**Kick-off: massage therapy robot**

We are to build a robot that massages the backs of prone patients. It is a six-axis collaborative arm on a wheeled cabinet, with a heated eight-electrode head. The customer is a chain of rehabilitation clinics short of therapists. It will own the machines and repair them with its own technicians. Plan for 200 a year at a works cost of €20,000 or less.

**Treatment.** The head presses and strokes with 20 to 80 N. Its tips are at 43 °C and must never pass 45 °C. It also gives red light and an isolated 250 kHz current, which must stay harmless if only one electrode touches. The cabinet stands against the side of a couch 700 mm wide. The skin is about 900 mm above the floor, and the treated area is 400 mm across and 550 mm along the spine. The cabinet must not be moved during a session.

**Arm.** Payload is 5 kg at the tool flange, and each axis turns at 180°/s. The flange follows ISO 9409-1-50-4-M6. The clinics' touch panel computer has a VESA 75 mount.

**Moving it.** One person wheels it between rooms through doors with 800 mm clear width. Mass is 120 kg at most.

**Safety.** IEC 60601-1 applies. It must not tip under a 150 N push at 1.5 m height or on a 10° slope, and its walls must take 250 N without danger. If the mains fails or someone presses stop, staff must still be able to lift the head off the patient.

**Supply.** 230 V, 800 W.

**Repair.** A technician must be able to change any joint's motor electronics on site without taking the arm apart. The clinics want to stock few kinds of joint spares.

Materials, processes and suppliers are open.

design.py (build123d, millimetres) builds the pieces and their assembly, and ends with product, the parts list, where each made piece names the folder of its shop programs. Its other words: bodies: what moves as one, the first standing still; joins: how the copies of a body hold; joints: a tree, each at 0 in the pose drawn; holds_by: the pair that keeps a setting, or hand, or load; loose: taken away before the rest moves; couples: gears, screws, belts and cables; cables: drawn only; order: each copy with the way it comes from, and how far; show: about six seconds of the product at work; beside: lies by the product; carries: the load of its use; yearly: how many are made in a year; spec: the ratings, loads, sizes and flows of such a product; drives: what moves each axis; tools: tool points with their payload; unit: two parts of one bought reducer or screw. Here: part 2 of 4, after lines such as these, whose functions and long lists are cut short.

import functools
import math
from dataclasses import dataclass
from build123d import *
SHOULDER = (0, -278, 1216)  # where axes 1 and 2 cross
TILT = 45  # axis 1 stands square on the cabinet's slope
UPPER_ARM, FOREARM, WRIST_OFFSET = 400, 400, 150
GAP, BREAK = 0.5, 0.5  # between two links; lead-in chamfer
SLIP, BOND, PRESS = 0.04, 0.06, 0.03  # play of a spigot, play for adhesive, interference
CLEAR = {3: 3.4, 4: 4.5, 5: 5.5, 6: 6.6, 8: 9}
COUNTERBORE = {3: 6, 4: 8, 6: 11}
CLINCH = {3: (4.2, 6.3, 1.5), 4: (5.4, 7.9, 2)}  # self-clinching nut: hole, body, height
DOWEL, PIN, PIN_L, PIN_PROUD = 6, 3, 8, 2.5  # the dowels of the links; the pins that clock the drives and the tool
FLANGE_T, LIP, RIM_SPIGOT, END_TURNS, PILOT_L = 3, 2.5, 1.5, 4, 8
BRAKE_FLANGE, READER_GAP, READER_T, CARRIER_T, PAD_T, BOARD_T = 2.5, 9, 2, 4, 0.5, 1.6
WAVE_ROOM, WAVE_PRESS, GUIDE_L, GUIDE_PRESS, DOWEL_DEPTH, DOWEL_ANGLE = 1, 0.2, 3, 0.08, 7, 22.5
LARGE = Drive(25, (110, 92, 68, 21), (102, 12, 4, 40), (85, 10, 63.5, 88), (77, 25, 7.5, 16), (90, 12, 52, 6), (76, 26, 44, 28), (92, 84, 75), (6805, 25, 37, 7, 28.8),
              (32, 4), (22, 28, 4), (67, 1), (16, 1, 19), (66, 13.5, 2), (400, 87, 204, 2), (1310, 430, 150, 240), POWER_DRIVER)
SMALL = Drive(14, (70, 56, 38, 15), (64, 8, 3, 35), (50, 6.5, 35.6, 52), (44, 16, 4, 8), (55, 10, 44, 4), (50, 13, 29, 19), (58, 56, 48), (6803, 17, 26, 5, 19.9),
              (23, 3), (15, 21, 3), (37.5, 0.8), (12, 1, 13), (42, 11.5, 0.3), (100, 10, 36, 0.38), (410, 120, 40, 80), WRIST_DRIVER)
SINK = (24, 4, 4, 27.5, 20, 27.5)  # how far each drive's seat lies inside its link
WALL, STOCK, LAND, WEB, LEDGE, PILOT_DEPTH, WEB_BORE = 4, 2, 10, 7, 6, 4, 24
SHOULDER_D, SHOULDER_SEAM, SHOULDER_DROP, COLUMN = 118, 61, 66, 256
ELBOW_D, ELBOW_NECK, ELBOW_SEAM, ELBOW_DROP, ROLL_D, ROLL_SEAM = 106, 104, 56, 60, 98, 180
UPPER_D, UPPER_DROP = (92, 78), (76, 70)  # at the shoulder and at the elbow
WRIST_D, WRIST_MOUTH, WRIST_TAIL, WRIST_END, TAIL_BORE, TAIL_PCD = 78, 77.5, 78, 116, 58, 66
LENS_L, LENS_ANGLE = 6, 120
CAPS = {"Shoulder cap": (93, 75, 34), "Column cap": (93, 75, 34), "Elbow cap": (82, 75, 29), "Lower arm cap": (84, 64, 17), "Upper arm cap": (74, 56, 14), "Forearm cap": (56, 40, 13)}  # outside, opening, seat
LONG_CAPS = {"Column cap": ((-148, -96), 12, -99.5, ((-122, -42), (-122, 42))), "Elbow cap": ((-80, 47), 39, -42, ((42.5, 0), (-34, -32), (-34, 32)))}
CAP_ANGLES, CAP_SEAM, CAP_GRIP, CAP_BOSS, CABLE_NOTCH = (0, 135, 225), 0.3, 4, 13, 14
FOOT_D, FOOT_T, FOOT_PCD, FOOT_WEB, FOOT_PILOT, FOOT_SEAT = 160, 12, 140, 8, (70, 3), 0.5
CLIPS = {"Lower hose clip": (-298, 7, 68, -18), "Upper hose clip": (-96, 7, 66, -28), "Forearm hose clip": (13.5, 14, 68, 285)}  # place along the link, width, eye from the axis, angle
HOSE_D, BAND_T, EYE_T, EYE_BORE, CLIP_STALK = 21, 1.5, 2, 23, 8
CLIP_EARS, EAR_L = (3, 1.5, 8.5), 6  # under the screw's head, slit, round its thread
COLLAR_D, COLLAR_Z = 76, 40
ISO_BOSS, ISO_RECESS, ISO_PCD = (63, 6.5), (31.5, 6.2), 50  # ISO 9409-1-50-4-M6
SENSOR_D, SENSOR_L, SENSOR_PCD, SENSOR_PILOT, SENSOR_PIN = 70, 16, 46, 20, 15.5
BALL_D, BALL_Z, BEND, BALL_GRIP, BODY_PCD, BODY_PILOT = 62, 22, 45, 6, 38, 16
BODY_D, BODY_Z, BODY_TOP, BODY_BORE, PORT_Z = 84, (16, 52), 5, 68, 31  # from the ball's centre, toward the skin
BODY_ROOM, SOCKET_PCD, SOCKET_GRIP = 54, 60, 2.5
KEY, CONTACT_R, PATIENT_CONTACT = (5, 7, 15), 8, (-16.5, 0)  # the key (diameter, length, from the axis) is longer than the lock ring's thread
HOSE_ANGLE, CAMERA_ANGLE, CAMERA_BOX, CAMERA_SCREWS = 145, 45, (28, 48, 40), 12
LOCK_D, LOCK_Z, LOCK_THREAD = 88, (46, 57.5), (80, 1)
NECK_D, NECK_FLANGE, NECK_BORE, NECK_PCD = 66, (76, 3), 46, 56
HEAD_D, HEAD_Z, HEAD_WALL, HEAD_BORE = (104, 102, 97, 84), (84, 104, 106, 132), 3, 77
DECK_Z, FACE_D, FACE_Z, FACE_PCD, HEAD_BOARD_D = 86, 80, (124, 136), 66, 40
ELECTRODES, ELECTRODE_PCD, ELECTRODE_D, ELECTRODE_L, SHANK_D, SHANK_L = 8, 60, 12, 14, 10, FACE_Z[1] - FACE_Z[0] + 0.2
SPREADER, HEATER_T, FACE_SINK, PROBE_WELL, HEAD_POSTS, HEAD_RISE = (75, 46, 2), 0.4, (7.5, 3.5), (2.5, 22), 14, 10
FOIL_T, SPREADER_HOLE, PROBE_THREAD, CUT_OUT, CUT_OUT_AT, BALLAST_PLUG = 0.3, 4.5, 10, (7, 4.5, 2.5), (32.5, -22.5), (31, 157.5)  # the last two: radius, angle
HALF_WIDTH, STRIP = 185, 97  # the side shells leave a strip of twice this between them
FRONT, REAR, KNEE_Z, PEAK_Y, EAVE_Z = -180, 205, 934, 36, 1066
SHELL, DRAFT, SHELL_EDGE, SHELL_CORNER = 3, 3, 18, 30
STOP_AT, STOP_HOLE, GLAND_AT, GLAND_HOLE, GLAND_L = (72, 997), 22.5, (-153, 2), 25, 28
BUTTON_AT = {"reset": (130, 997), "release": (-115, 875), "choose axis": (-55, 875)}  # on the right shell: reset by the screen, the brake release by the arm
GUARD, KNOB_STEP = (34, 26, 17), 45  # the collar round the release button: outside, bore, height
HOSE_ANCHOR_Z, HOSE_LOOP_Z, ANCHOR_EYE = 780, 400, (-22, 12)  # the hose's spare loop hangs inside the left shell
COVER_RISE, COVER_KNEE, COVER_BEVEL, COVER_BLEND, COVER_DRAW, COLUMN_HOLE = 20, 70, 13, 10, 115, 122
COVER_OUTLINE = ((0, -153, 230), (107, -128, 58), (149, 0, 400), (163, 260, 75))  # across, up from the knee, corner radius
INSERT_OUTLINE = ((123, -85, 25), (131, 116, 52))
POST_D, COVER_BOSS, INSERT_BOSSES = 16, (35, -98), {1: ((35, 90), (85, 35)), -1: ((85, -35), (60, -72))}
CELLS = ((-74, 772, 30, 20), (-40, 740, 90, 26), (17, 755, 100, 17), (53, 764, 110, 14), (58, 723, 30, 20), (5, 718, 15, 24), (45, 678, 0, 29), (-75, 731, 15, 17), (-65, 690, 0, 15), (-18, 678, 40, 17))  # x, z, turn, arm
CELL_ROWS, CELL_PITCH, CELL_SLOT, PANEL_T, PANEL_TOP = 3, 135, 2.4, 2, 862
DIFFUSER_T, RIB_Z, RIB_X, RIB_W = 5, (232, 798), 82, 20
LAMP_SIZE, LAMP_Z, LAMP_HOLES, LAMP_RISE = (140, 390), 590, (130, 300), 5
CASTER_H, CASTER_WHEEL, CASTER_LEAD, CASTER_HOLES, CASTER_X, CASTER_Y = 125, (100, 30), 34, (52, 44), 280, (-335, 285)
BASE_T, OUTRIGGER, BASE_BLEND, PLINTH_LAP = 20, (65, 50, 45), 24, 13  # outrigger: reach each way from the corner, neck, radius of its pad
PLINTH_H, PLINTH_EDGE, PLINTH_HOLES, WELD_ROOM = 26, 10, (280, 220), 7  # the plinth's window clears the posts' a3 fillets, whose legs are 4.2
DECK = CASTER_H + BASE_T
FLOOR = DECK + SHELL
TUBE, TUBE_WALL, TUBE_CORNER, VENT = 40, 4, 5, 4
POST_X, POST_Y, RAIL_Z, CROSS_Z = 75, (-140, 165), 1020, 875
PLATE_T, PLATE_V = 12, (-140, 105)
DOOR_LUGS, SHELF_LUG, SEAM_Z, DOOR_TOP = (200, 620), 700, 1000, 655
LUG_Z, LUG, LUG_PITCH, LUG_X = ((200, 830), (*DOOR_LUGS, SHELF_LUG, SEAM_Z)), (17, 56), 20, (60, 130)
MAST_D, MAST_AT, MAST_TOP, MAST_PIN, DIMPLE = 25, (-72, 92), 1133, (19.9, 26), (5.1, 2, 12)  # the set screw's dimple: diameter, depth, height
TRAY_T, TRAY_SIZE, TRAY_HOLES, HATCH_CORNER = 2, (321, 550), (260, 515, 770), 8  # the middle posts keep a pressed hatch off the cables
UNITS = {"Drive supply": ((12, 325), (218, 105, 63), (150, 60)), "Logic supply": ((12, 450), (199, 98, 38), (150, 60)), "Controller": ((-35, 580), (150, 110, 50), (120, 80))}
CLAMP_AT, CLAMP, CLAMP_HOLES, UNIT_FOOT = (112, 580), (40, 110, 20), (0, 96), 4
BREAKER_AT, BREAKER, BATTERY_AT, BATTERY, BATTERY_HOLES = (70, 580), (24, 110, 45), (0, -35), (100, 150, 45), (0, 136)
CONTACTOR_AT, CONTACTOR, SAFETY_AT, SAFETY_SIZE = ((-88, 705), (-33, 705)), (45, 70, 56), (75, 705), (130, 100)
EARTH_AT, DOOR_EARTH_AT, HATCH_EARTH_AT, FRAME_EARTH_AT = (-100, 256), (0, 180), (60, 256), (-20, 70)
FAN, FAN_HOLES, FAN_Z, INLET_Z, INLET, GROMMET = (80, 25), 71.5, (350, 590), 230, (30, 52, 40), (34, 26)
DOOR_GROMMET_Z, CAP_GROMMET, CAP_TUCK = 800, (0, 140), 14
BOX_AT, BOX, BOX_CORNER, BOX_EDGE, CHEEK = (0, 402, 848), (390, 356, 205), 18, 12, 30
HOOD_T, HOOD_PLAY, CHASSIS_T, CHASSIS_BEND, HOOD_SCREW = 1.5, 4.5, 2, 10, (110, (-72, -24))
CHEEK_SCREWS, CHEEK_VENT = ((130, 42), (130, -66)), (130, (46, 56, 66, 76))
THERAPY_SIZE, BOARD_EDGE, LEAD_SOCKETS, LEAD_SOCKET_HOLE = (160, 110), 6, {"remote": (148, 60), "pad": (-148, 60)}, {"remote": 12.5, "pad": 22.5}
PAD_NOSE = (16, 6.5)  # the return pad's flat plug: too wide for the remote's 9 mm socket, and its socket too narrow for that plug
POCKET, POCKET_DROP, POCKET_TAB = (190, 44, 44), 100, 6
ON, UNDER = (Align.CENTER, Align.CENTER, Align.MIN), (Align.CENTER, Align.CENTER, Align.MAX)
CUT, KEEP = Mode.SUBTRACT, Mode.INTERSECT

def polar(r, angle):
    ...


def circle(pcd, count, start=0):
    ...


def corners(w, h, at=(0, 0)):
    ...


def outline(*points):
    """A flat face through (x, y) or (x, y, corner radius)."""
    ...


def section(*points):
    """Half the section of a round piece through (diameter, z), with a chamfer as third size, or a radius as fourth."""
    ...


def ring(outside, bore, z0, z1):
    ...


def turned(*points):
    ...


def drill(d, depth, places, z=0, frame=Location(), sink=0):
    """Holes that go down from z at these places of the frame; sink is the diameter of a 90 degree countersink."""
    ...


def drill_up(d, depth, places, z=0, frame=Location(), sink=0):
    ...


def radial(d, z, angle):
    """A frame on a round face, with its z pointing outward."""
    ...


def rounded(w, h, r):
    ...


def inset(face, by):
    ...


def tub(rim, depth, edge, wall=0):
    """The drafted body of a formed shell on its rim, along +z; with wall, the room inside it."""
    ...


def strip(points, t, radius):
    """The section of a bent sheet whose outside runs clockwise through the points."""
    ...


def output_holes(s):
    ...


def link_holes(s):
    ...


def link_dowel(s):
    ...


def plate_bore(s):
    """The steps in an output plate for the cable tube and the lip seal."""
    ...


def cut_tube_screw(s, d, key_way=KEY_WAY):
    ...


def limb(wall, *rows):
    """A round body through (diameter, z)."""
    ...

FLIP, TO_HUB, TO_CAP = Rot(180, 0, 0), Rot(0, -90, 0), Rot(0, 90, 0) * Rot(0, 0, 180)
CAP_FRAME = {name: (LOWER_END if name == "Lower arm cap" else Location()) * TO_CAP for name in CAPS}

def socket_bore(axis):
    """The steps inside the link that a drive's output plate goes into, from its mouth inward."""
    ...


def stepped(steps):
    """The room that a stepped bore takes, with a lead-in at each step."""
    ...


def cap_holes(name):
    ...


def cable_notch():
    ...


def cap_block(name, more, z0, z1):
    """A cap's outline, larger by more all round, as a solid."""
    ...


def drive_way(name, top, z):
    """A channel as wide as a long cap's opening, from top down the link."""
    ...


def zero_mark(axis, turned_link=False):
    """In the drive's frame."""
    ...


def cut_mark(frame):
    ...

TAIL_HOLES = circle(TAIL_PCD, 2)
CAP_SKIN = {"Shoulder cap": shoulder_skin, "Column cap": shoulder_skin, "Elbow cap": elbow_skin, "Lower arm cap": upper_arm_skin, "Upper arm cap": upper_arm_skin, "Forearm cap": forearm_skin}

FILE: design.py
def make_cap(name):
    """A cover cut from its link's skin, so that it lies flush."""
    (_, opening, seat), frame, skin = CAPS[name], CAP_FRAME[name], CAP_SKIN[name]
    way = limb(0, (opening, seat - 1), (opening, 75))
    way += drive_way(name, 0, seat - 1) if name in LONG_CAPS else cable_notch()
    if name in LONG_CAPS:
        way -= [Pos(*p) * limb(0, (CAP_BOSS, seat - 2), (CAP_BOSS, 76)) for p in cap_holes(name) if 0 < abs(p[1]) < opening / 2]
    hollow = skin(WALL) & (frame * way)
    with BuildPart() as part:
        add(frame * cap_block(name, -CAP_SEAM, seat, 75))
        add(skin(), mode=KEEP)
        add(hollow, mode=CUT)
        drill_up(CLEAR[3], CAP_GRIP, cap_holes(name), seat, frame)
        drill_up(COUNTERBORE[3], 60, cap_holes(name), seat + CAP_GRIP, frame)
    return part.part


def lens_sector(play):
    """The window for one status lens in the wrist cap's rim."""
    return Rot(0, 0, 90 - LENS_ANGLE / 2 + play) * Solid.revolve(ring(WRIST_D + 2 * (not play), WRIST_D - 6 - 2 * (not play), -WRIST_TAIL - LENS_L, -WRIST_TAIL - play / 2), LENS_ANGLE - 2 * play, Axis.Z)


def make_wrist_cap():
    with BuildPart() as part:
        revolve(section((0, -WRIST_END), (WRIST_D, -WRIST_END, 0, 7), (WRIST_D, -WRIST_TAIL), (WRIST_D - 6, -WRIST_TAIL), (WRIST_D - 6, 3 - WRIST_END, 0, 4), (0, 3 - WRIST_END)), Axis.Z)
        with Locations(*[(x, y, -WRIST_TAIL) for x, y in TAIL_HOLES]):
            Cylinder(5, WRIST_END - WRIST_TAIL - 2.5, align=UNDER)
        add([lens_sector(0), Rot(0, 0, 180) * lens_sector(0)], mode=CUT)
        drill(CLEAR[3], CAP_GRIP, TAIL_HOLES, -WRIST_TAIL)
        drill(COUNTERBORE[3], WRIST_END, TAIL_HOLES, -WRIST_TAIL - CAP_GRIP)
    return part.part


def make_status_lens():
    with BuildPart() as part:
        add(lens_sector(0.5))
    return part.part


def make_status_light():
    with BuildPart() as part:
        revolve(ring(50, 36, 3 - WRIST_END, 4.6 - WRIST_END), Axis.Z)
        with Locations((0, 0, 4.6 - WRIST_END)), PolarLocations(21.5, 12):
            Box(5, 5, 1.6, align=ON)
    return part.part


FOOT_Z = LARGE.out_z + FOOT_WEB
FOOT_HOLES, FOOT_DOWEL = circle(FOOT_PCD, 4, 45), (FOOT_PCD / 2, 0)


def make_foot():
    """Stands still on the arm plate and takes the output of axis 1."""
    s, pilot, end = LARGE, FOOT_PILOT[0] - SLIP, FOOT_Z + FOOT_PILOT[1]
    mouth = SINK[0] + GAP
    with BuildPart() as part:
        revolve(section((0, mouth), (SHOULDER_D, mouth, BREAK), (SHOULDER_D, FOOT_Z - FOOT_T), (FOOT_D, FOOT_Z - FOOT_T, 1), (FOOT_D, FOOT_Z, 1), (pilot, FOOT_Z), (pilot, end, BREAK), (0, end)), Axis.Z)
        add(stepped(socket_bore(0) + [(WEB_BORE, s.out_z), (WEB_BORE, end)]), mode=CUT)
        drill(CLEAR[s.plate[3]], end - s.out_z, link_holes(s), end)
        drill(DOWEL + 0.05, end - s.out_z, link_dowel(s), end)
        drill(CLEAR[8], FOOT_T, FOOT_HOLES, FOOT_Z)
        drill(DOWEL + 0.05, FOOT_T, [FOOT_DOWEL], FOOT_Z)
        cut_mark(zero_mark(0, True))
    return part.part


def clip_bore(name, z):
    """The link's diameter under a hose clip, z from the clip's middle."""
    if name == "Forearm hose clip":
        return ROLL_D
    share = (CLIPS[name][0] + z + UPPER_ARM - UPPER_DROP[0]) / (UPPER_ARM - sum(UPPER_DROP))
    return UPPER_D[0] + (UPPER_D[1] - UPPER_D[0]) * share


def make_hose_clip(name):
    """A thin band with a closed, rounded eye that the hose slides through. On the far side the band is slit between two ears, which a screw draws together."""
    _, width, eye, _ = CLIPS[name]
    (near, slit, far), r, half = CLIP_EARS, clip_bore(name, 0) / 2 + BAND_T, width / 2
    with BuildPart() as part:
        with BuildSketch(Plane.XY.offset(-half)):
            Circle(r)
            with Locations((eye, 0)):
                Circle(EYE_BORE / 2 + EYE_T)
            with Locations((eye / 2, 0)):
                Rectangle(eye, CLIP_STALK)
            with Locations((-r, 0)):
                RectangleRounded(2 * EAR_L, sum(CLIP_EARS), 0.5)
        extrude(amount=width)
        revolve(section((0, -half), (clip_bore(name, -half), -half), (clip_bore(name, half), half), (0, half)), Axis.Z, mode=CUT)
        add(Pos(eye, 0) * turned((0, -half), (EYE_BORE + 2, -half), (EYE_BORE, 2 - half, 0, 3), (EYE_BORE, half - 2, 0, 3), (EYE_BORE + 2, half), (0, half)), mode=CUT)
        with Locations((-r, (far - near) / 2)):
            Box(2 * EAR_L, slit, width, mode=CUT)
        drill(3.2, near, [(0, 0)], frame=clip_screw(name))
        drill(2.3, far, [(0, 0)], -near - slit, clip_screw(name))
    return part.part


def clip_screw(name):
    return Pos(-(clip_bore(name, 0) + EAR_L) / 2 - BAND_T, sum(CLIP_EARS) / 2, 0) * Rot(-90, 0, 0)


def make_hose_sleeve(outside, length):
    """The stop collar or the weight: two halves that close on the hose, drawn as one."""
    with BuildPart() as part:
        revolve(section((HOSE_D, 0), (outside, 0, 0.3), (outside, length, 0, 2.5), (HOSE_D, length)), Axis.Z)
    return part.part


# ================================================================ tool: flange, force sensor, coupling and head
FLANGE_Z = COLLAR_Z + ISO_BOSS[1]
ISO_HOLES, ISO_DOWEL, ISO_DEPTH = circle(ISO_PCD, 4, 45), (0, ISO_PCD / 2), 9.5


def make_wrist_collar():
    """The output plate of axis 6, with the tool flange to ISO 9409-1-50-4-M6."""
    s, boss = SMALL, ISO_BOSS[0] - 0.02
    lip, way, heads, floor = s.spline[0] + SLIP, s.tube[0] - 2 * s.tube[1], s.plate_z - LIP, FLANGE_Z - ISO_RECESS[1]
    with BuildPart() as part:
        revolve(section((COLLAR_D, heads, BREAK), (COLLAR_D, COLLAR_Z, BREAK), (boss, COLLAR_Z), (boss, FLANGE_Z, 1), (ISO_RECESS[0], FLANGE_Z, 1), (ISO_RECESS[0], floor), (way, floor, BREAK),
                        *plate_bore(s), (lip, s.plate_z), (lip, heads, BREAK)), Axis.Z)
        cut_tube_screw(s, COLLAR_D)
        cut_mark(zero_mark(5, True))
        drill(CLEAR[3], FLANGE_Z - s.plate_z, output_holes(s), FLANGE_Z)
        drill(COUNTERBORE[3], FLANGE_Z - s.plate_z - s.output[2], output_holes(s), FLANGE_Z)
        drill(6, ISO_DEPTH + 2, ISO_HOLES, FLANGE_Z)
        drill(DOWEL, DOWEL_DEPTH + 0.5, [ISO_DOWEL], FLANGE_Z)
    return part.part


def make_wrist_seal():
    """Bonded to the wrist's mouth; its lip wipes the collar and keeps oil and hair from the bearing."""
    bore, z0, z1 = SMALL.ring[0] + 2, SINK[5], SMALL.plate_z - LIP + 0.15
    with BuildPart() as part:
        revolve(section((bore, z0), (COLLAR_D, z0), (COLLAR_D - 1.2, z1), (COLLAR_D - 2.4, z1)), Axis.Z)
    return part.part


SENSOR_HOLES = circle(SENSOR_PCD, 4)


def make_force_sensor():
    spigot, pilot = ISO_RECESS[0] - SLIP, SENSOR_PILOT - SLIP
    with BuildPart() as part:
        revolve(section((0, -3), (spigot, -3, BREAK), (spigot, 0), (ISO_BOSS[0] + 1, 0), (ISO_BOSS[0] + 1, -5), (SENSOR_D, -5, BREAK), (SENSOR_D, 9), (SENSOR_D - 3, 9), (SENSOR_D - 3, 10),
                        (SENSOR_D, 10), (SENSOR_D, SENSOR_L, 2), (pilot, SENSOR_L), (pilot, SENSOR_L + 2, BREAK), (0, SENSOR_L + 2)), Axis.Z)
        drill(CLEAR[6], SENSOR_L, ISO_HOLES, SENSOR_L)
        drill(COUNTERBORE[6], SENSOR_L - 8, ISO_HOLES, SENSOR_L)
        drill_up(DOWEL + 0.05, 6, [ISO_DOWEL])
        drill(4, 8, SENSOR_HOLES, SENSOR_L)
        drill(PIN + 0.05, PIN_PROUD + 1, [(SENSOR_PIN, 0)], SENSOR_L)
    return part.part


TO_HEAD = Pos(0, 0, BALL_Z) * Rot(BEND, 0, 0)
BALL_HOLES, BALL_PIN, BODY_HOLES = circle(SENSOR_PCD, 4, 45), [polar(SENSOR_PIN, 45)], circle(BODY_PCD, 3, -90)


def ball_section():
    return section((0, 3), (SENSOR_PILOT, 3), (SENSOR_PILOT, 0, BREAK), (BALL_D, 0, BREAK), (BALL_D, BALL_Z + BALL_D / 2, 0, BALL_D / 2 - 1), (0, BALL_Z + BALL_D / 2))


def make_ball_elbow():
    """Turns the head 45 degrees off axis 6."""
    with BuildPart() as part:
        revolve(ball_section(), Axis.Z)
        drill_up(2 * BALL_D, BALL_D, [(0, 0)], BODY_Z[0], TO_HEAD)
        drill(BODY_PILOT, 4, [(0, 0)], BODY_Z[0], TO_HEAD)
        drill(4, 10.5, BODY_HOLES, BODY_Z[0], TO_HEAD)
        drill_up(CLEAR[4], BALL_GRIP, BALL_HOLES)
        drill_up(COUNTERBORE[4], BALL_D, BALL_HOLES, BALL_GRIP)
        drill_up(PIN, PIN_L - PIN_PROUD + 0.5, BALL_PIN)
    return part.part


SOCKET_Z, PORT_THREAD, CAMERA_WAY = (42, 48), (16, 1.5), 8
SOCKET_HOLES, BODY_WALL = circle(SOCKET_PCD, 3, 95), (BODY_D - BODY_ROOM) / 2
BODY_INDEX, NECK_INDEX = radial(BODY_D, LOCK_Z[0] - 6, -90), radial(NECK_D, LOCK_Z[1] + 6, -90)  # in line when the key meets its hole


def make_tool_body():
    """Takes the hose, the camera and the socket of the quick coupling."""
    (top, end), pilot, thread, floor = BODY_Z, BODY_PILOT - SLIP, LOCK_THREAD[0], BODY_Z[0] + BODY_TOP
    with BuildPart() as part:
        revolve(section((0, top - 3), (pilot, top - 3, BREAK), (pilot, top), (BODY_D, top, 3), (BODY_D, LOCK_Z[0] - 1.5), (thread - 2, LOCK_Z[0] - 1.5), (thread - 2, LOCK_Z[0] + 0.5), (thread, LOCK_Z[0] + 0.5),
                        (thread, end, 0.7), (BODY_BORE, end, BREAK), (BODY_BORE, SOCKET_Z[0]), (BODY_ROOM, SOCKET_Z[0]), (BODY_ROOM, floor), (0, floor)), Axis.Z)
        drill(CLEAR[4], BODY_TOP, BODY_HOLES, floor)
        drill(3, 9, SOCKET_HOLES, SOCKET_Z[0])
        cut_mark(BODY_INDEX)
        drill(PORT_THREAD[0], BODY_WALL + 3, [(0, 0)], frame=radial(BODY_D, PORT_Z, HOSE_ANGLE))
        drill(CAMERA_WAY, BODY_WALL + 2, [(0, 0)], frame=radial(BODY_D, PORT_Z, CAMERA_ANGLE))
        for turn in (-CAMERA_SCREWS, CAMERA_SCREWS):
            drill(3, 10, [(0, 0)], frame=radial(BODY_D, floor + 3, CAMERA_ANGLE + turn))
    return part.part


def make_hose_fitting():
    with BuildPart() as part:
        revolve(section((11, -8), (PORT_THREAD[0], -8), (PORT_THREAD[0], 0), (20, 0), (20, 4), (HOSE_D + 3, 6), (HOSE_D + 3, 18, 1), (HOSE_D, 18), (HOSE_D, 8), (11, 8)), Axis.Z)
    return part.part


CAMERA = (13, 40, 20)


def make_camera_housing():
    deep, wide, high = CAMERA_BOX
    r, top = BODY_D / 2, BODY_Z[0] - 1
    with BuildPart() as part:
        extrude(Pos(r + deep / 2 - 6, 0, top) * rounded(deep + 6, wide, 7), high)
        fillet(part.faces().sort_by(Axis.Z)[0].edges(), 2)
        revolve(section((0, top), (BODY_D, top), (BODY_D, LOCK_Z[0] - 1.5), (LOCK_D + 3, LOCK_Z[0] - 1.5), (LOCK_D + 3, top + high), (0, top + high)), Axis.Z, mode=CUT)
        with Locations((r + deep - 12.5, 0, top + high)):
            Box(CAMERA[0] + 0.6, CAMERA[1] + 0.6, CAMERA[2], align=UNDER, mode=CUT)
            with Locations((0, 0, -5)):
                Box(CAMERA[0] - 4, wide, CAMERA[2] - 7, align=UNDER, mode=CUT)
        with Locations((r + 8, 0, PORT_Z + 1)):
            Box(22, CAMERA_WAY, CAMERA_WAY + 2, mode=CUT)
        for turn in (-CAMERA_SCREWS, CAMERA_SCREWS):
            frame = radial(BODY_D, BODY_Z[0] + BODY_TOP + 3, turn)
            drill(CLEAR[3], 6, [(0, 0)], 5, frame)
            drill_up(COUNTERBORE[3] + 0.5, deep, [(0, 0)], 5, frame)
    return part.part


def make_camera():
    with BuildPart() as part:
        Box(*CAMERA, align=UNDER)
        drill(6, 1, [(0, -13), (0, 0), (0, 13)])
    return part.part


def make_coupling_socket():
    """Three screws hold it, so that hose, camera and tool body come off again."""
    with BuildPart() as part:
        revolve(section((0, SOCKET_Z[0]), (BODY_BORE - BOND, SOCKET_Z[0], BREAK), (BODY_BORE - BOND, SOCKET_Z[1]), (0, SOCKET_Z[1])), Axis.Z)
        drill(KEY[0] + 0.1, SOCKET_Z[1] - SOCKET_Z[0], [(KEY[2], 0)], SOCKET_Z[1])
        drill_up(CLEAR[3], SOCKET_GRIP, SOCKET_HOLES, SOCKET_Z[0])
        drill(COUNTERBORE[3], SOCKET_Z[1] - SOCKET_Z[0] - SOCKET_GRIP, SOCKET_HOLES, SOCKET_Z[1])
    return part.part


def make_coupling_plug():
    """The patient's contact stands 6.5 from the other eight and 5.5 from the neck."""
    with BuildPart() as part:
        revolve(section((0, SOCKET_Z[1] + 1), (NECK_BORE - BOND, SOCKET_Z[1] + 1), (NECK_BORE - BOND, SOCKET_Z[1] + 9, BREAK), (0, SOCKET_Z[1] + 9)), Axis.Z)
        with Locations((0, 0, SOCKET_Z[1])), Locations(*circle(2 * CONTACT_R, 8), PATIENT_CONTACT):
            Cylinder(1, 1, align=ON)
        add(Pos(KEY[2], 0, SOCKET_Z[1]) * turned((0, -KEY[1]), (KEY[0], -KEY[1], BREAK), (KEY[0], 1), (0, 1)))
    return part.part


def make_lock_ring():
    """Knurled union nut that draws the head's neck against the tool body."""
    (top, end), thread, lip = LOCK_Z, LOCK_THREAD[0], BODY_Z[1] + NECK_FLANGE[1]
    with BuildPart() as part:
        revolve(section((thread, top), (LOCK_D, top, BREAK), (LOCK_D, end, 1.5), (NECK_D + 0.5, end), (NECK_D + 0.5, lip), (thread + 1, lip), (thread + 1, lip - 3), (thread, lip - 3)), Axis.Z)
    return part.part


NECK_HOLES, FACE_HOLES, ELECTRODE_HOLES = circle(NECK_PCD, 4, 67.5), circle(FACE_PCD, 4, 22.5), circle(ELECTRODE_PCD, ELECTRODES)
HEAD_BOARD_HOLES, FOIL_Z = circle(HEAD_POSTS, 2), FACE_Z[1] - SHANK_L  # the electrodes' ends stand proud of their carrier
HEATER_Z = FOIL_Z - FOIL_T - SPREADER[2]
PROBE_Z = HEATER_Z - HEATER_T - BOARD_T


def make_neck():
    top, spigot, lip, seat = SOCKET_Z[1] + 1, BODY_BORE - SLIP, BODY_Z[1] + NECK_FLANGE[1], SOCKET_Z[1] + 9
    with BuildPart() as part:
        revolve(section((NECK_BORE, top, BREAK), (spigot, top, BREAK), (spigot, BODY_Z[1]), (NECK_FLANGE[0], BODY_Z[1]), (NECK_FLANGE[0], lip), (NECK_D, lip), (NECK_D, DECK_Z, BREAK),
                        (NECK_BORE - 2, DECK_Z), (NECK_BORE - 2, seat), (NECK_BORE, seat)), Axis.Z)
        drill(3, 10, NECK_HOLES, DECK_Z)
        cut_mark(NECK_INDEX)
    return part.part


def make_head_shell():
    (d0, d1, d2, d3), (z0, z1, z2, z3), w = HEAD_D, HEAD_Z, HEAD_WALL
    with BuildPart() as part:
        revolve(section((NECK_BORE - 2, DECK_Z), (d0 - 5, DECK_Z), (d0 - 5, z0), (d0, z0, 0, 1.5), (d1, z1), (d2, z2), (d3, z3, 0, 1.5), (HEAD_BORE + GAP, z3, 0.8), (HEAD_BORE + GAP, FACE_Z[0]),
                        (d2 - 2 * w, z2 - 1), (d0 - 2 * w - 1, DECK_Z + w), (NECK_BORE - 2, DECK_Z + w)), Axis.Z)
        with Locations(*[(x, y, DECK_Z + w) for x, y in FACE_HOLES]):
            Cylinder(4, FACE_Z[0] - DECK_Z - w, align=ON)
        drill(CLEAR[3], w, NECK_HOLES, DECK_Z + w)
        drill(2.3, 10, FACE_HOLES, FACE_Z[0])
    return part.part


def make_head_band():
    with BuildPart() as part:
        revolve(ring(HEAD_D[0] - 5.6, NECK_D + 1, 0, 1.5), Axis.Z)
    return part.part


FACE_SEAL, FACE_GROOVE = (74.3, 128), 2.6  # the groove of the O-ring 74 x 2: root, z; width


def make_electrode_carrier():
    """Red-tinted face plate: the light shines through it."""
    (top, end), (bore, z), lip, half = FACE_Z, FACE_SEAL, HEAD_Z[3] + 0.2, FACE_GROOVE / 2
    with BuildPart() as part:
        revolve(section((0, top), (HEAD_BORE, top, 0.8), (HEAD_BORE, z - half), (bore, z - half), (bore, z + half), (HEAD_BORE, z + half), (HEAD_BORE, lip), (FACE_D, lip), (FACE_D, end, 1.5), (0, end)), Axis.Z)
        drill(SHANK_D, end - top, ELECTRODE_HOLES, end)
        drill(3.2, end - top, FACE_HOLES, end)
        drill(*FACE_SINK, FACE_HOLES, end)
        drill_up(3, 7, HEAD_BOARD_HOLES, top)
    return part.part


def make_electrode():
    """Chromed brass, 2.8 K/W from end to tip. The well behind its thread takes a temperature probe up to the tip."""
    shank = SHANK_D - BOND
    with BuildPart() as part:
        revolve(section((0, -SHANK_L), (shank, -SHANK_L, BREAK), (shank, 0), (ELECTRODE_D, 0), (ELECTRODE_D, ELECTRODE_L, 0, 5), (0, ELECTRODE_L)), Axis.Z)
        drill_up(3, 7, [(0, 0)], -SHANK_L)
        drill_up(*PROBE_WELL, [(0, 0)], -SHANK_L)
    return part.part


def make_temperature_probe():
    """Also its electrode's screw: it clamps the heated stack, and its sheath brings the current from the ballast board."""
    with BuildPart() as part:
        with BuildSketch():
            RegularPolygon(2.75, 6, major_radius=False)
        extrude(amount=5)
        Cylinder(1.5, PROBE_THREAD, align=UNDER)
        Cylinder(PROBE_WELL[0] / 2 - 0.1, PROBE_WELL[1] + FOIL_Z - PROBE_Z - 1, align=UNDER)
    return part.part


def make_warm_ring(t, hole, hand=1):
    with BuildPart() as part:
        with BuildSketch():
            Circle(SPREADER[0] / 2)
            Circle(SPREADER[1] / 2, mode=CUT)
            with Locations(*ELECTRODE_HOLES):
                Circle(hole / 2, mode=CUT)
            for x, y in FACE_HOLES:
                SlotCenterPoint((1.5 * x, 1.5 * hand * y), (x, hand * y), 9.2, mode=CUT)
        extrude(amount=-t)
    return part.part


def make_insulating_foil():
    """Glass-reinforced, 3 W/m K: it passes the spreader's warmth to the electrodes, and keeps their currents apart."""
    return make_warm_ring(FOIL_T, CLEAR[3])


def make_heat_spreader():
    """0.64 K/W lie between it and the eight tips: 2 W into the skin at 43 C need 44.3 C here, and it is held no hotter."""
    return make_warm_ring(SPREADER[2], SPREADER_HOLE)


def make_heater():
    """The pod holds its cut-out and the thermistor that reads the spreader."""
    with BuildPart() as part:
        add(make_warm_ring(HEATER_T, SPREADER_HOLE))
        with Locations((0, 0, -HEATER_T)), PolarLocations(CUT_OUT_AT[0], 1, CUT_OUT_AT[1]):
            Box(*CUT_OUT, align=UNDER)
    return part.part


def make_ballast_board():
    """Lies on the heater, turned over; it feeds each electrode through a capacitor of its own."""
    r, angle = CUT_OUT_AT
    with BuildPart() as part:
        add(make_warm_ring(-BOARD_T, 3.2, -1))
        extrude(Rot(0, 0, -angle) * Pos(r + 2, 0) * rounded(CUT_OUT[0] + 5, CUT_OUT[1] + 1, 1), BOARD_T, mode=CUT)
    return part.part


def make_head_board():
    """Stands above the heat spreader's ring: 6 of air and 13 along the face plate lie between it and the patient's circuit (IEC 60601-1, type BF)."""
    with BuildPart() as part:
        Cylinder(HEAD_BOARD_D / 2, BOARD_T, align=ON)
        drill(3.2, BOARD_T, HEAD_BOARD_HOLES, BOARD_T)
    return part.part


# ================================================================ frame and base
BASE = Pos(*SHOULDER) * Rot(TILT, 0, 0)
ARM_PLATE = BASE * Pos(0, 0, SINK[0] - COLUMN - FOOT_Z + FOOT_SEAT)  # its top face
UNDER_PLATE = (ARM_PLATE * Pos(0, 0, -PLATE_T)).position
MITRE = UNDER_PLATE.Z - UNDER_PLATE.Y  # z - y all over the arm plate's underside
CASTERS = [(x, y) for x in (-CASTER_X, CASTER_X) for y in CASTER_Y]
CASTER_SCREWS = [p for at in CASTERS for p in corners(*CASTER_HOLES, at)]
PLINTH_SCREWS = corners(*PLINTH_HOLES, (0, 10))
COVER_SCREWS, BATTERY_SCREWS = corners(2 * COVER_BOSS[0], 0, (0, COVER_BOSS[1])), corners(*BATTERY_HOLES, BATTERY_AT)
TO_FRONT, TO_REAR, TO_RIGHT = Location(Plane.XZ), Location(Plane((0, 0, 0), (-1, 0, 0), (0, 1, 0))), Location(Plane.YZ)


@functools.cache
def base_outline(more=0):
    """Each caster stands on an outrigger, so that a shoe reaches its pedal."""
    (reach, neck, pad), middle = OUTRIGGER, sum(CASTER_Y) / 2
    with BuildSketch() as sketch:
        with Locations((0, middle)):
            Rectangle(2 * (CASTER_X - reach + more), CASTER_Y[1] - CASTER_Y[0] - 2 * (reach - more))
        for x, y in CASTERS:
            with Locations(Pos(x, y) * Rot(0, 0, math.copysign(90 + math.copysign(45, x), middle - y))):
                Circle(pad + more)
                Rectangle(3 * reach, neck + 2 * more, align=(Align.MIN, Align.CENTER))
        fillet(sketch.vertices(), BASE_BLEND - more)
    return sketch.face()


def make_base_plate():
    """Wide enough for a push of 150 N at 1.5 m, and for a slope of 10 degrees (IEC 60601-1)."""
    with BuildPart() as part:
        extrude(base_outline(), BASE_T, dir=(0, 0, 1))
        drill(6, BASE_T, CASTER_SCREWS, BASE_T)
        drill(4, BASE_T, PLINTH_SCREWS + BATTERY_SCREWS + [FRAME_EARTH_AT], BASE_T)
    return part.part


def box_tube(length, mitred=False):
    """Square tube up the z axis; mitred, its top rises toward +y at 45 degrees."""
    with BuildPart() as part:
        with BuildSketch():
            RectangleRounded(TUBE, TUBE, TUBE_CORNER)
            RectangleRounded(TUBE - 2 * TUBE_WALL, TUBE - 2 * TUBE_WALL, TUBE_CORNER - TUBE_WALL, mode=CUT)
        extrude(amount=length + TUBE * mitred)
        if mitred:
            split(bisect_by=Plane((0, 0, length), z_dir=(0, -1, 1)), keep=Keep.BOTTOM)
    return part.part


POST_L = (POST_Y[0] + MITRE - DECK, RAIL_Z + TUBE / 2 - DECK)
RAIL_L, CROSS_L = POST_Y[1] - TUBE / 2 - (RAIL_Z - MITRE), 2 * POST_X - TUBE
LAMP_SCREWS = corners(*LAMP_HOLES, (0, LAMP_Z))


def post_holes(rear, side):
    """Tapped holes of a post: thread, the face's angle about the post, across, height."""
    face = 90 if rear else -90
    holes = [(4, face, 0, z + dz - DECK) for z in LUG_Z[rear] for dz in (-LUG_PITCH, 0, LUG_PITCH)]
    holes += [(4, 0, 0, z - DECK) for z in TRAY_HOLES if side > 0] + [(4, 180, 0, HOSE_ANCHOR_Z - DECK)] * (side < 0 and not rear)
    return holes + [(3, face, x - side * POST_X, z - DECK) for x, z in LAMP_SCREWS if x * side > 0 and not rear]

def make_post(rear, side):
    with BuildPart() as part:
        add(box_tube(POST_L[rear], not rear))
        for thread, face, across, z in post_holes(rear, side):
            drill(thread, TUBE_WALL, [(0, across)], frame=radial(TUBE, z, face))
    return part.part


def make_rail(length, mitred):
    with BuildPart() as part:
        add(box_tube(length, mitred))
        drill(VENT, TUBE_WALL, [(0, 0)], frame=radial(TUBE, length / 2, 90))
    return part.part


def make_arm_plate():
    with BuildPart() as part:
        extrude(Pos(0, sum(PLATE_V) / 2, -PLATE_T) * rounded(2 * POST_X + TUBE, PLATE_V[1] - PLATE_V[0], 3), PLATE_T)
        drill(FOOT_D + 2, FOOT_SEAT, [(0, 0)])
        add(stepped([(FOOT_PILOT[0], -FOOT_SEAT), (FOOT_PILOT[0], -PLATE_T)]), mode=CUT)
        drill(8, PLATE_T, FOOT_HOLES)
        drill(DOWEL, PLATE_T, [FOOT_DOWEL])
        drill(CLEAR[4], PLATE_T, COVER_SCREWS)
    return part.part


MAST_L = MAST_TOP - RAIL_Z - TUBE / 2
DIMPLE_FRAME = radial(MAST_PIN[0], MAST_L + DIMPLE[2], 180)


def make_mast():
    pin = MAST_PIN[0]
    with BuildPart() as part:
        revolve(section((0, 0), (MAST_D, 0), (MAST_D, MAST_L, BREAK), (pin, MAST_L), (pin, MAST_L + MAST_PIN[1], 1), (0, MAST_L + MAST_PIN[1])), Axis.Z)
        drill(*DIMPLE[:2], [(0, 0)], frame=DIMPLE_FRAME)
    return part.part


def make_caster_fork():
    """Top plate, swivel and fork, with the pedal that locks wheel and swivel."""
    (wheel, wide), axle = CASTER_WHEEL, CASTER_WHEEL[0] / 2 - CASTER_H
    with BuildPart() as part:
        extrude(Pos(0, 0, -3) * rounded(CASTER_HOLES[0] + 16, CASTER_HOLES[1] + 16, 8), 3)
        with Locations((0, 0, -3)):
            Cylinder(23, 15, align=UNDER)
        extrude(TO_RIGHT * Pos(0, 0, -wide / 2 - 4) * outline((-22, -16), (CASTER_LEAD - 10, axle - 10, 9), (CASTER_LEAD + 12, axle - 10, 9), (CASTER_LEAD + 12, -16)), wide + 8)
        with Locations((0, 0, -21)):
            Box(wide + 2, 2 * wheel, wheel, align=UNDER, mode=CUT)
        with Locations(Pos(0, CASTER_LEAD + 38, -28) * Rot(-20, 0, 0)):
            Box(26, 60, 3)
        with Locations(Pos(0, CASTER_LEAD, axle) * TO_RIGHT):
            Cylinder(5, wide + 12)
        drill(CLEAR[6], 3, corners(*CASTER_HOLES))
    return part.part


def make_caster_wheel():
    d, half = CASTER_WHEEL[0], CASTER_WHEEL[1] / 2
    with BuildPart() as part:
        revolve(section((10.1, -half - 0.8), (24, -half - 0.8), (30, 4 - half), (d - 26, 4 - half), (d - 22, -half), (d, -half, 0, 7), (d, half, 0, 7), (d - 22, half), (d - 26, half - 4), (30, half - 4), (24, half + 0.8), (10.1, half + 0.8)), Axis.Z)
    return part.part


def plinth_rim():
    return base_outline(PLINTH_LAP)


WINDOW_ENDS = (round((ARM_PLATE * Pos(0, PLATE_V[0])).position.Y) - 2, POST_Y[1] + TUBE / 2 + WELD_ROOM)  # it comes down over the arm plate
PLINTH_WINDOW, WINDOW_Y = (2 * (POST_X + WELD_ROOM) + TUBE, WINDOW_ENDS[1] - WINDOW_ENDS[0]), sum(WINDOW_ENDS) / 2


def make_plinth():
    with BuildPart() as part:
        add(tub(plinth_rim(), PLINTH_H, PLINTH_EDGE))
        add(tub(plinth_rim(), PLINTH_H, PLINTH_EDGE, SHELL), mode=CUT)
        extrude(Pos(0, WINDOW_Y) * rounded(*PLINTH_WINDOW, 4), PLINTH_H, mode=CUT)
        drill(CLEAR[4], SHELL, PLINTH_SCREWS, PLINTH_H)
    return part.part


# ================================================================ electrics in the cabinet
def board_holes(size, at=(0, 0)):
    return corners(size[0] - 2 * BOARD_EDGE, size[1] - 2 * BOARD_EDGE, at)


CONTACTOR_HOLES = (0, CONTACTOR[1] - 14)
TRAY_SCREWS = [(y, z) for y in POST_Y for z in TRAY_HOLES]
UNIT_SCREWS = [p for at, _, holes in UNITS.values() for p in corners(*holes, at)]
FOOT_SCREWS = corners(*CLAMP_HOLES, CLAMP_AT) + corners(*CLAMP_HOLES, BREAKER_AT) + [p for at in CONTACTOR_AT for p in corners(*CONTACTOR_HOLES, at)]
HATCH_POST = HALF_WIDTH - SHELL - POST_X - TUBE // 2 - TRAY_T


def tray_outline(more=0):
    return Pos(sum(POST_Y) / 2, sum(TRAY_HOLES) / len(TRAY_HOLES)) * rounded(TRAY_SIZE[0] + 2 * more, TRAY_SIZE[1] + 2 * more, HATCH_CORNER + more)


def make_tray():
    with BuildPart() as part:
        extrude(tray_outline(), TRAY_T)
        drill(CLEAR[4], TRAY_T, TRAY_SCREWS + UNIT_SCREWS, TRAY_T)
        drill(CLINCH[4][0], TRAY_T, FOOT_SCREWS, TRAY_T)
        drill(CLINCH[3][0], TRAY_T, board_holes(SAFETY_SIZE, SAFETY_AT), TRAY_T)
        drill(4, TRAY_T, [EARTH_AT], TRAY_T)
    return part.part


def make_hatch():
    """Lies flush in the right shell; the tray comes out through its opening."""
    with BuildPart() as part:
        extrude(tray_outline(1), SHELL)
        drill(CLEAR[5], SHELL, TRAY_SCREWS, SHELL)
        drill(4, SHELL, [HATCH_EARTH_AT], SHELL)
    return part.part


def make_supply(name):
    """Enclosed supply with vent slots and a terminal strip at its -x end."""
    _, (w, h, t), holes = UNITS[name]
    with BuildPart() as part:
        Box(w, h, t, align=ON)
        with Locations((-w / 2, 0, t)):
            Box(30, h - 6, t - 18, align=UNDER, mode=CUT)
        with Locations((10, 0, t)), GridLocations(12, 0, 12, 1):
            Box(4, h - 30, 1.5, align=UNDER, mode=CUT)
        drill_up(4, 6, corners(*holes))
    return part.part


def finned_block(w, h, t, fins):
    with BuildPart() as part:
        Box(w, h, t, align=ON)
        with Locations((0, 0, t)), GridLocations(w / (fins + 1), 0, fins, 1):
            Box(w / (fins + 1) - 3, h, t / 5, align=UNDER, mode=CUT)
    return part.part


def make_controller():
    _, size, holes = UNITS["Controller"]
    with BuildPart() as part:
        add(finned_block(*size, 15))
        drill_up(4, 6, corners(*holes))
    return part.part


def make_brake_resistor():
    w, h, t = CLAMP
    with BuildPart() as part:
        Box(w, h, UNIT_FOOT, align=ON)
        add(finned_block(w, h - 30, t, 5))
        drill(CLEAR[4], UNIT_FOOT, corners(*CLAMP_HOLES), UNIT_FOOT)
    return part.part


def make_footed_unit(size, holes):
    """The circuit breaker or the battery."""
    w, h, t = size
    with BuildPart() as part:
        Box(w, h, UNIT_FOOT, align=ON)
        extrude(rounded(w, h - 30, 3), t)
        drill(CLEAR[4], UNIT_FOOT, corners(*holes), UNIT_FOOT)
    return part.part


def make_contactor():
    w, h, t = CONTACTOR
    with BuildPart() as part:
        Box(w, h, t - 16, align=ON)
        Box(w, h - 30, t, align=ON)
        drill(7, 3, corners(22, h - 15), t - 16)
        drill_up(CLEAR[4], UNIT_FOOT, corners(*CONTACTOR_HOLES))
        drill_up(COUNTERBORE[4] + 0.5, t, corners(*CONTACTOR_HOLES), UNIT_FOOT)
    return part.part


def make_earth_lug():
    with BuildPart() as part:
        with BuildSketch():
            SlotCenterPoint((6, 0), (0, 0), 8)
            Circle(2.15, mode=CUT)
        extrude(amount=0.8)
    return part.part


def make_board(size, holes):
    with BuildPart() as part:
        extrude(rounded(*size, 3), BOARD_T)
        drill(3.2, BOARD_T, holes, BOARD_T)
    return part.part


def make_safety_board():
    return make_board(SAFETY_SIZE, board_holes(SAFETY_SIZE))


def make_therapy_board():
    return make_board(THERAPY_SIZE, board_holes(THERAPY_SIZE))


def make_lamp_board():
    return make_board(LAMP_SIZE, corners(*LAMP_HOLES))


def make_fan():
    """Blows toward -z, past its struts."""
    size, deep = FAN
    with BuildPart() as part:
        extrude(rounded(size, size, 4), -deep)
        revolve(ring(size - 4, 32, -deep, 0), Axis.Z, mode=CUT)
        with Locations((0, 0, -deep)), PolarLocations(size / 3, 4):
            Box(size / 3, 4, 3, align=ON)
        with Locations((0, 0, 2 - deep / 2)), PolarLocations(25, 7):
            Box(22, 18, 1.2, rotation=(40, 0, 0))
        drill(4.3, deep, corners(FAN_HOLES, FAN_HOLES))
    return part.part


INLET_SCREWS = corners(INLET[0] + 12, 0)


def make_inlet():
    """IEC 60320 C14 inlet with filter, two fuses and a two-pole switch."""
    w, h, deep = INLET
    with BuildPart() as part:
        extrude(rounded(w + 22, h + 6, 5), 3)
        extrude(rounded(w - 0.6, h - 0.6, 2), -deep)
        with Locations((0, -12, 3)):
            Box(24, 17, 16, align=UNDER, mode=CUT)
        with Locations((0, 16, 3)):
            Box(19, 13, 4, align=ON)
        drill(CLEAR[3], 3, INLET_SCREWS, 3)
    return part.part


def make_cord_plug():
    with BuildPart() as part:
        Box(23.6, 16.6, 16, align=UNDER)
        extrude(rounded(26, 19, 4), 26, taper=6)
    return part.part


def make_mains_plug():
    with BuildPart() as part:
        extrude(rounded(34, 30, 6), 32)
        with Locations((-6.5, -5, 0), (6.5, -5, 0), (0, 7, 0)):
            Box(1.5, 6.4, 18, align=UNDER)
    return part.part


def make_stop_body():
    with BuildPart() as part:
        revolve(section((10.2, 5), (29, 5, 1), (29, 0), (22, 0), (22, -46), (0, -46), (0, -8), (10.2, -8)), Axis.Z)
    return part.part


def make_stop_button():
    with BuildPart() as part:
        revolve(section((0, -4), (10, -4), (10, 9), (22, 9), (22, 15), (32, 17), (32, 26, 0, 5), (0, 26)), Axis.Z)
    return part.part


def make_push_button():
    with BuildPart() as part:
        revolve(section((0, -4), (10, -4), (10, 9), (24, 9), (24, 12, 1), (0, 12)), Axis.Z)
    return part.part


def make_release_switch():
    """Its collar stands 5 above the button, so that only a finger tip presses it."""
    outside, bore, high = GUARD
    with BuildPart() as part:
        add(make_stop_body())
        revolve(section((bore, 0), (outside, 0), (outside, high, 1), (bore, high, 1)), Axis.Z)
    return part.part


def make_selector_knob():
    """Fixed to its switch, so that staff need no key to lift the head off."""
    with BuildPart() as part:
        revolve(section((0, -8), (10.1, -8), (10.1, 5.1), (26, 5.1), (26, 8, 1), (0, 8)), Axis.Z)
        extrude(Plane.YZ * outline((-11, 8), (11, 8), (11, 22, 3), (-11, 22, 3)), 3.5, both=True)
    return part.part


def make_hose_bush():
    """The hose slides through it, out of its spare loop and back."""
    bore, neck = HOSE_D + 1, GLAND_HOLE - 0.1
    with BuildPart() as part:
        revolve(section((bore, -SHELL - 5), (neck - 0.6, -SHELL - 5), (GLAND_HOLE + 1, -SHELL), (neck, -SHELL), (neck, 0), (GLAND_HOLE + 3, 0), (GLAND_HOLE + 3, 2),
                        (GLAND_HOLE, 2), (GLAND_HOLE, GLAND_L), (bore, GLAND_L, 0, 1.2)), Axis.Z)
    return part.part


def make_hose_anchor():
    """Rubber-lined P-clip on the hose's end."""
    y, z = ANCHOR_EYE
    with BuildPart() as part:
        with BuildSketch(Plane.YZ):
            with Locations((y / 2 + 3, 1)):
                Rectangle(6 - y, 2)
            with Locations(ANCHOR_EYE):
                Circle(z - 0.2)
                Circle(HOSE_D / 2, mode=CUT)
        extrude(amount=6, both=True)
        drill(CLEAR[4], 2, [(0, 0)], 2)
    return part.part


def make_lead_socket():
    with BuildPart() as part:
        revolve(section((0, -12), (12, -12), (12, 0), (17, 0), (17, 4, 1), (9, 4), (9, -6), (0, -6)), Axis.Z)
    return part.part


def make_lead_plug():
    with BuildPart() as part:
        revolve(section((0, -6), (8.9, -6, BREAK), (8.9, 4), (14, 4), (14, 26), (7, 36), (0, 36)), Axis.Z)
    return part.part


def make_pad_socket():
    with BuildPart() as part:
        revolve(section((0, -14), (22, -14), (22, 0), (27, 0), (27, 4, 1), (0, 4)), Axis.Z)
        with BuildSketch(Plane.XY.offset(4)):
            SlotOverall(PAD_NOSE[0] + 0.1, PAD_NOSE[1] + 0.1)
        extrude(amount=-14, mode=CUT)
    return part.part


def make_pad_plug():
    with BuildPart() as part:
        with BuildSketch(Plane.XY.offset(4)):
            SlotOverall(*PAD_NOSE)
        extrude(amount=-14)
        chamfer(part.faces().sort_by(Axis.Z)[0].edges(), BREAK)
        extrude(Pos(0, 0, 4) * rounded(22, 12, 4), 32, taper=3)
    return part.part


def make_panel_nut(thread):
    with BuildPart() as part:
        with BuildSketch():
            RegularPolygon(thread / 2 + 2.5, 6, major_radius=False)
            Circle(thread / 2, mode=CUT)
        extrude(amount=-5)
    return part.part


# ================================================================ cabinet skin
PEAK_Z = KNEE_Z + PEAK_Y - FRONT
RIM = TO_RIGHT * Pos(0, 0, STRIP)
SLOPE = Pos(0, FRONT, KNEE_Z) * Rot(TILT, 0, 0)
STOP_FRAME = Pos(-HALF_WIDTH, *STOP_AT) * TO_HUB
BUTTON_FRAME = {name: Pos(HALF_WIDTH, *place) * TO_RIGHT for name, place in BUTTON_AT.items()}
GLAND_FRAME = SLOPE * Pos(-STRIP, (GLAND_AT[1] - FRONT) * math.sqrt(2), 0) * Rot(0, -DRAFT, 0) * Pos(GLAND_AT[0] + STRIP, 0, 0)


def side_outline():
    r = SHELL_CORNER
    return outline((FRONT, FLOOR - 60, r), (REAR, FLOOR - 60, r), (REAR, EAVE_Z, r), (PEAK_Y, PEAK_Z, r), (FRONT, KNEE_Z, r))


@functools.cache
def side_tub(side, wall=0):
    body = RIM * tub(side_outline(), HALF_WIDTH - STRIP, SHELL_EDGE, wall)
    return body if side > 0 else body.mirror(Plane.YZ)


def make_side_shell(side):
    with BuildPart() as part:
        add(side_tub(side))
        add(side_tub(side, SHELL), mode=CUT)
        split(bisect_by=Plane.XY.offset(FLOOR + GAP))
        if side < 0:
            drill(STOP_HOLE, 2 * SHELL, [(0, 0)], 1, STOP_FRAME)
            drill(GLAND_HOLE, 2 * SHELL, [(0, 0)], 1, GLAND_FRAME)
        else:
            extrude(TO_RIGHT * Pos(0, 0, HALF_WIDTH) * tray_outline(2), -2 * SHELL, mode=CUT)  # for the hatch
            for frame in BUTTON_FRAME.values():
                drill(STOP_HOLE, 2 * SHELL, [(0, 0)], 1, frame)
    return part.part


def lug_section():
    t, x0, x1, rim = LUG[0], LUG_X[0] - POST_X, LUG_X[1] - POST_X, STRIP - POST_X
    return (x0, 0), (rim, 0), (x1, t - 7), (x1, t - (x1 - rim) * math.tan(math.radians(DRAFT))), (rim, t), (x0, t)


def make_lug():
    """Bonded inside a shell's rim, and screwed to a post; x = 0 is the post's middle."""
    t, high = LUG
    with BuildPart() as part:
        extrude(Plane.XZ.offset(-high / 2) * outline(*lug_section()), high)
        drill(CLEAR[4], t, [(0, -LUG_PITCH), (0, 0), (0, LUG_PITCH)], t)
        drill(COUNTERBORE[4], t - 10, [(0, 0)], t)
    return part.part


COVER = Pos(0, FRONT, KNEE_Z) * Rot(90 - TILT / 2, 0, 0)  # square to the middle of the knee
COVER_TOP = BASE * Pos(0, 0, COVER_RISE - (SLOPE.inverse() * BASE).position.Z)
ON_COVER, POST_H = COVER.inverse() * COVER_TOP, round((ARM_PLATE.inverse() * COVER_TOP).position.Z - SHELL, 1)


def saddle(rise):
    """The cabinet's front and slope as the cover sees them, raised by rise."""
    top, fall = rise / math.cos(math.radians(TILT / 2)), 400 * math.tan(math.radians(TILT / 2))
    knee = SHELL_CORNER + rise if rise < SHELL else COVER_KNEE - COVER_RISE + rise
    return Plane.YZ.offset(-200) * outline((-400, -300), (400, -300), (400, top - fall), (0, top, knee), (-400, top - fall))


def cover_rim():
    return outline(*COVER_OUTLINE, *[(-x, y, r) for x, y, r in COVER_OUTLINE[:0:-1]])


def border(part, rise):
    """The edges round all faces whose normals rise by more than this."""
    edges = [e for f in part.faces() if f.normal_at().Z > rise for e in f.edges()]
    return [e for e in edges if sum(e.is_same(o) for o in edges) == 1]


def cover_body(wall):
    """The shield that wraps over the knee, with its blended bevel; with wall, the room inside it."""
    with BuildPart() as part:
        extrude(Pos(0, 0, -COVER_DRAW) * inset(cover_rim(), wall), COVER_DRAW + 2 * COVER_RISE, dir=(0, 0, 1), taper=DRAFT)
        extrude(saddle(COVER_RISE - wall), 400, dir=(1, 0, 0), mode=KEEP)
        chamfer(border(part, 0.8), COVER_BEVEL - 0.42 * wall)
        fillet(border(part, 0.8) + border(part, 0.3), COVER_BLEND - wall)
    return part.part


def insert_outline(by=0):
    return inset(outline(*INSERT_OUTLINE, *[(-x, y, r) for x, y, r in INSERT_OUTLINE[::-1]]), by)


def make_top_cover():
    """The arm's foot passes through its window."""
    with BuildPart() as part:
        add(cover_body(0))
        add(cover_body(SHELL), mode=CUT)
        extrude(saddle(CAP_SEAM), 400, dir=(1, 0, 0), mode=CUT)
        with BuildSketch(Plane(ON_COVER)):
            add(insert_outline())
        extrude(amount=-SHELL - 0.1, mode=CUT)
    return part.part


def make_cover_insert(side):
    """Two halves close the window round the column, and lift off the foot's screws."""
    with BuildPart() as part:
        extrude(insert_outline(GAP), -SHELL, dir=(0, 0, 1))
        drill(COLUMN_HOLE, SHELL, [(0, 0)])
        split(bisect_by=Plane((0, side * GAP / 2, 0), z_dir=(0, side, 0)))
    return part.part


def make_cover_post():
    """Bonded under a cover, with a threaded insert or a magnet at its foot."""
    with BuildPart() as part:
        Cylinder(POST_D / 2, POST_H, align=ON)
        drill_up(5, 10, [(0, 0)])
    return part.part


PANEL_W = 2 * (STRIP - GAP)
PANEL_SCREWS = [(x, z) for x in (-POST_X, POST_X) for z in (LUG_Z[0][0] - LUG_PITCH, LUG_Z[0][1] + LUG_PITCH)]


def make_light_panel():
    """Dark front panel; the lamp board shines through its honeycomb of three-armed slots."""
    with BuildPart() as part:
        with BuildSketch():
            with Locations((0, (FLOOR + GAP + PANEL_TOP) / 2)):
                Rectangle(PANEL_W, PANEL_TOP - FLOOR - GAP)
            for x, z, turn, arm in CELLS:
                with BuildSketch(mode=Mode.PRIVATE) as star:
                    with PolarLocations(arm / 2, 3, turn):
                        SlotCenterToCenter(arm, CELL_SLOT)
                with Locations(*[(x, z - row * CELL_PITCH) for row in range(CELL_ROWS)]):
                    add(star.sketch, mode=CUT)
        extrude(amount=PANEL_T)
        drill(CLEAR[4], PANEL_T, PANEL_SCREWS, PANEL_T)
    return part.part


def make_diffuser():
    """The cabinet's unbroken front wall, notched for the shells' lugs. 250 N between its ribs bend it 3.3 of the 4.3 to the LEDs, without the panel's help."""
    wide, narrow, (low, high), ends = PANEL_W / 2 - 1.5, LUG_X[0] - 2, RIB_Z, (FLOOR + 2, PANEL_TOP - 2)
    side = ((narrow, ends[0], 3), (narrow, low, 3), (wide, low, 3), (wide, high, 3), (narrow, high, 3), (narrow, ends[1], 3))
    with BuildPart() as part:
        extrude(outline(*side, *[(-x, z, r) for x, z, r in side[::-1]]), DIFFUSER_T)
    return part.part


RIB_T, RIB_L = POST_Y[0] - TUBE / 2 - FRONT - SHELL - DIFFUSER_T, RIB_Z[1] - RIB_Z[0]


def make_panel_rib():
    """Bonded behind a long edge of the diffuser, it bears on the front post beside the lamp board."""
    with BuildPart() as part:
        Box(RIB_W, RIB_T, RIB_L, align=ON)
    return part.part


CAP_LINE = ((REAR, SEAM_Z + GAP), (REAR, EAVE_Z), (PEAK_Y, PEAK_Z), (PEAK_Y - 2 * CAP_TUCK, PEAK_Z - 2 * CAP_TUCK))[::-1]
ROOF = Pos(0, PEAK_Y, PEAK_Z) * Rot(math.degrees(math.atan2(EAVE_Z - PEAK_Z, REAR - PEAK_Y)), 0, 0)
CAP_SCREWS = corners(2 * POST_X, 0, (0, SEAM_Z + LUG_PITCH))
DOOR_SCREWS = [(x, z) for x in (-POST_X, POST_X) for z in (DOOR_LUGS[0] - LUG_PITCH, DOOR_LUGS[1] + LUG_PITCH)]
BACK_SCREWS, SHELF_SCREWS = corners(2 * POST_X, 0, (0, SEAM_Z - LUG_PITCH)), corners(2 * POST_X, 2 * LUG_PITCH, (0, SHELF_LUG))
FAN_SCREWS = [p for z in FAN_Z for p in corners(FAN_HOLES, FAN_HOLES, (0, z))]


def on_roof(x, y):
    return x, (y - PEAK_Y) / ROOF.y_axis.direction.Y


def make_roof():
    with BuildPart() as part:
        extrude(Plane.YZ.offset(-PANEL_W / 2) * strip(CAP_LINE, SHELL, SHELL_CORNER - SHELL), PANEL_W)
        drill(MAST_D + 7, SHELL, [on_roof(MAST_AT[0], MAST_AT[1] + 0.5)], frame=ROOF)
        drill(GROMMET[0], SHELL, [on_roof(*CAP_GROMMET)], frame=ROOF)
        drill(CLEAR[4], SHELL, CAP_SCREWS, REAR, TO_REAR)
    return part.part


def make_back_door():
    """Carries the fans and the mains inlet."""
    with BuildPart() as part:
        with BuildSketch():
            with Locations((0, (FLOOR + DOOR_TOP) / 2)):
                Rectangle(PANEL_W, DOOR_TOP - FLOOR - 2 * GAP)
            for z in FAN_Z:
                for dz in range(-32, 33, 8):
                    with Locations((0, z + dz)):
                        SlotOverall(round(2 * math.sqrt(38**2 - dz**2)) - 2, 4.5, mode=CUT)
            with Locations((0, INLET_Z)):
                RectangleRounded(*INLET[:2], 2, mode=CUT)
        extrude(amount=SHELL)
        drill(CLEAR[4], SHELL, DOOR_SCREWS + FAN_SCREWS, SHELL)
        drill(CLINCH[3][0], SHELL, INLET_SCREWS, SHELL, Pos(0, INLET_Z))
        drill(4, SHELL, [DOOR_EARTH_AT], SHELL)
    return part.part


def make_back_panel():
    """Between door and roof, behind the shelf."""
    with BuildPart() as part:
        with BuildSketch(), Locations((0, (DOOR_TOP + SEAM_Z) / 2)):
            Rectangle(PANEL_W, SEAM_Z - DOOR_TOP - 2 * GAP)
        extrude(amount=SHELL)
        drill(CLEAR[4], SHELL, BACK_SCREWS + SHELF_SCREWS, SHELL)
        drill(GROMMET[0], SHELL, [(0, DOOR_GROMMET_Z)], SHELL)
    return part.part


# ================================================================ therapy box, about its middle
HOOD_Y, HOOD_Z, HOOD_X = BOX[1] / 2 - HOOD_PLAY, BOX[2] / 2 - HOOD_PLAY, BOX[0] / 2 - CHEEK + 10
CHASSIS_GROMMET_Z = DOOR_GROMMET_Z - BOX_AT[2]
HOOD_LINE = ((-HOOD_Y, CHASSIS_GROMMET_Z + 24), (-HOOD_Y, HOOD_Z), (HOOD_Y, HOOD_Z), (HOOD_Y, 14 - HOOD_Z))
HOOD_BEND = BOX_CORNER - HOOD_PLAY - HOOD_T
CHASSIS_X, CHASSIS_Y, CHASSIS_TOP, CHASSIS_LIP = BOX[0] / 2 - SHELL, HOOD_Y - HOOD_T, 56, -12
CHASSIS_W = (2 * (HOOD_X - 16), 2 * (CHASSIS_Y - 24))  # of its lips and of its sides
CHEEK_HOLES = [(way * y, z) for y, z in CHEEK_SCREWS for way in (-1, 1)]
HOOD_HOLES, POCKET_HOLES = [(way * HOOD_SCREW[0], z) for way in (-1, 1) for z in HOOD_SCREW[1]], corners(POCKET[0] - 40, 0, (0, 50))
SIDE_LINE, LIP_LINE = (((half, top), (half, -HOOD_Z), (-half, -HOOD_Z), (-half, top)) for half, top in ((CHASSIS_X, CHASSIS_TOP), (CHASSIS_Y, CHASSIS_LIP)))
CHASSIS_VENT = (50, corners(70, 0, (0, 22)))
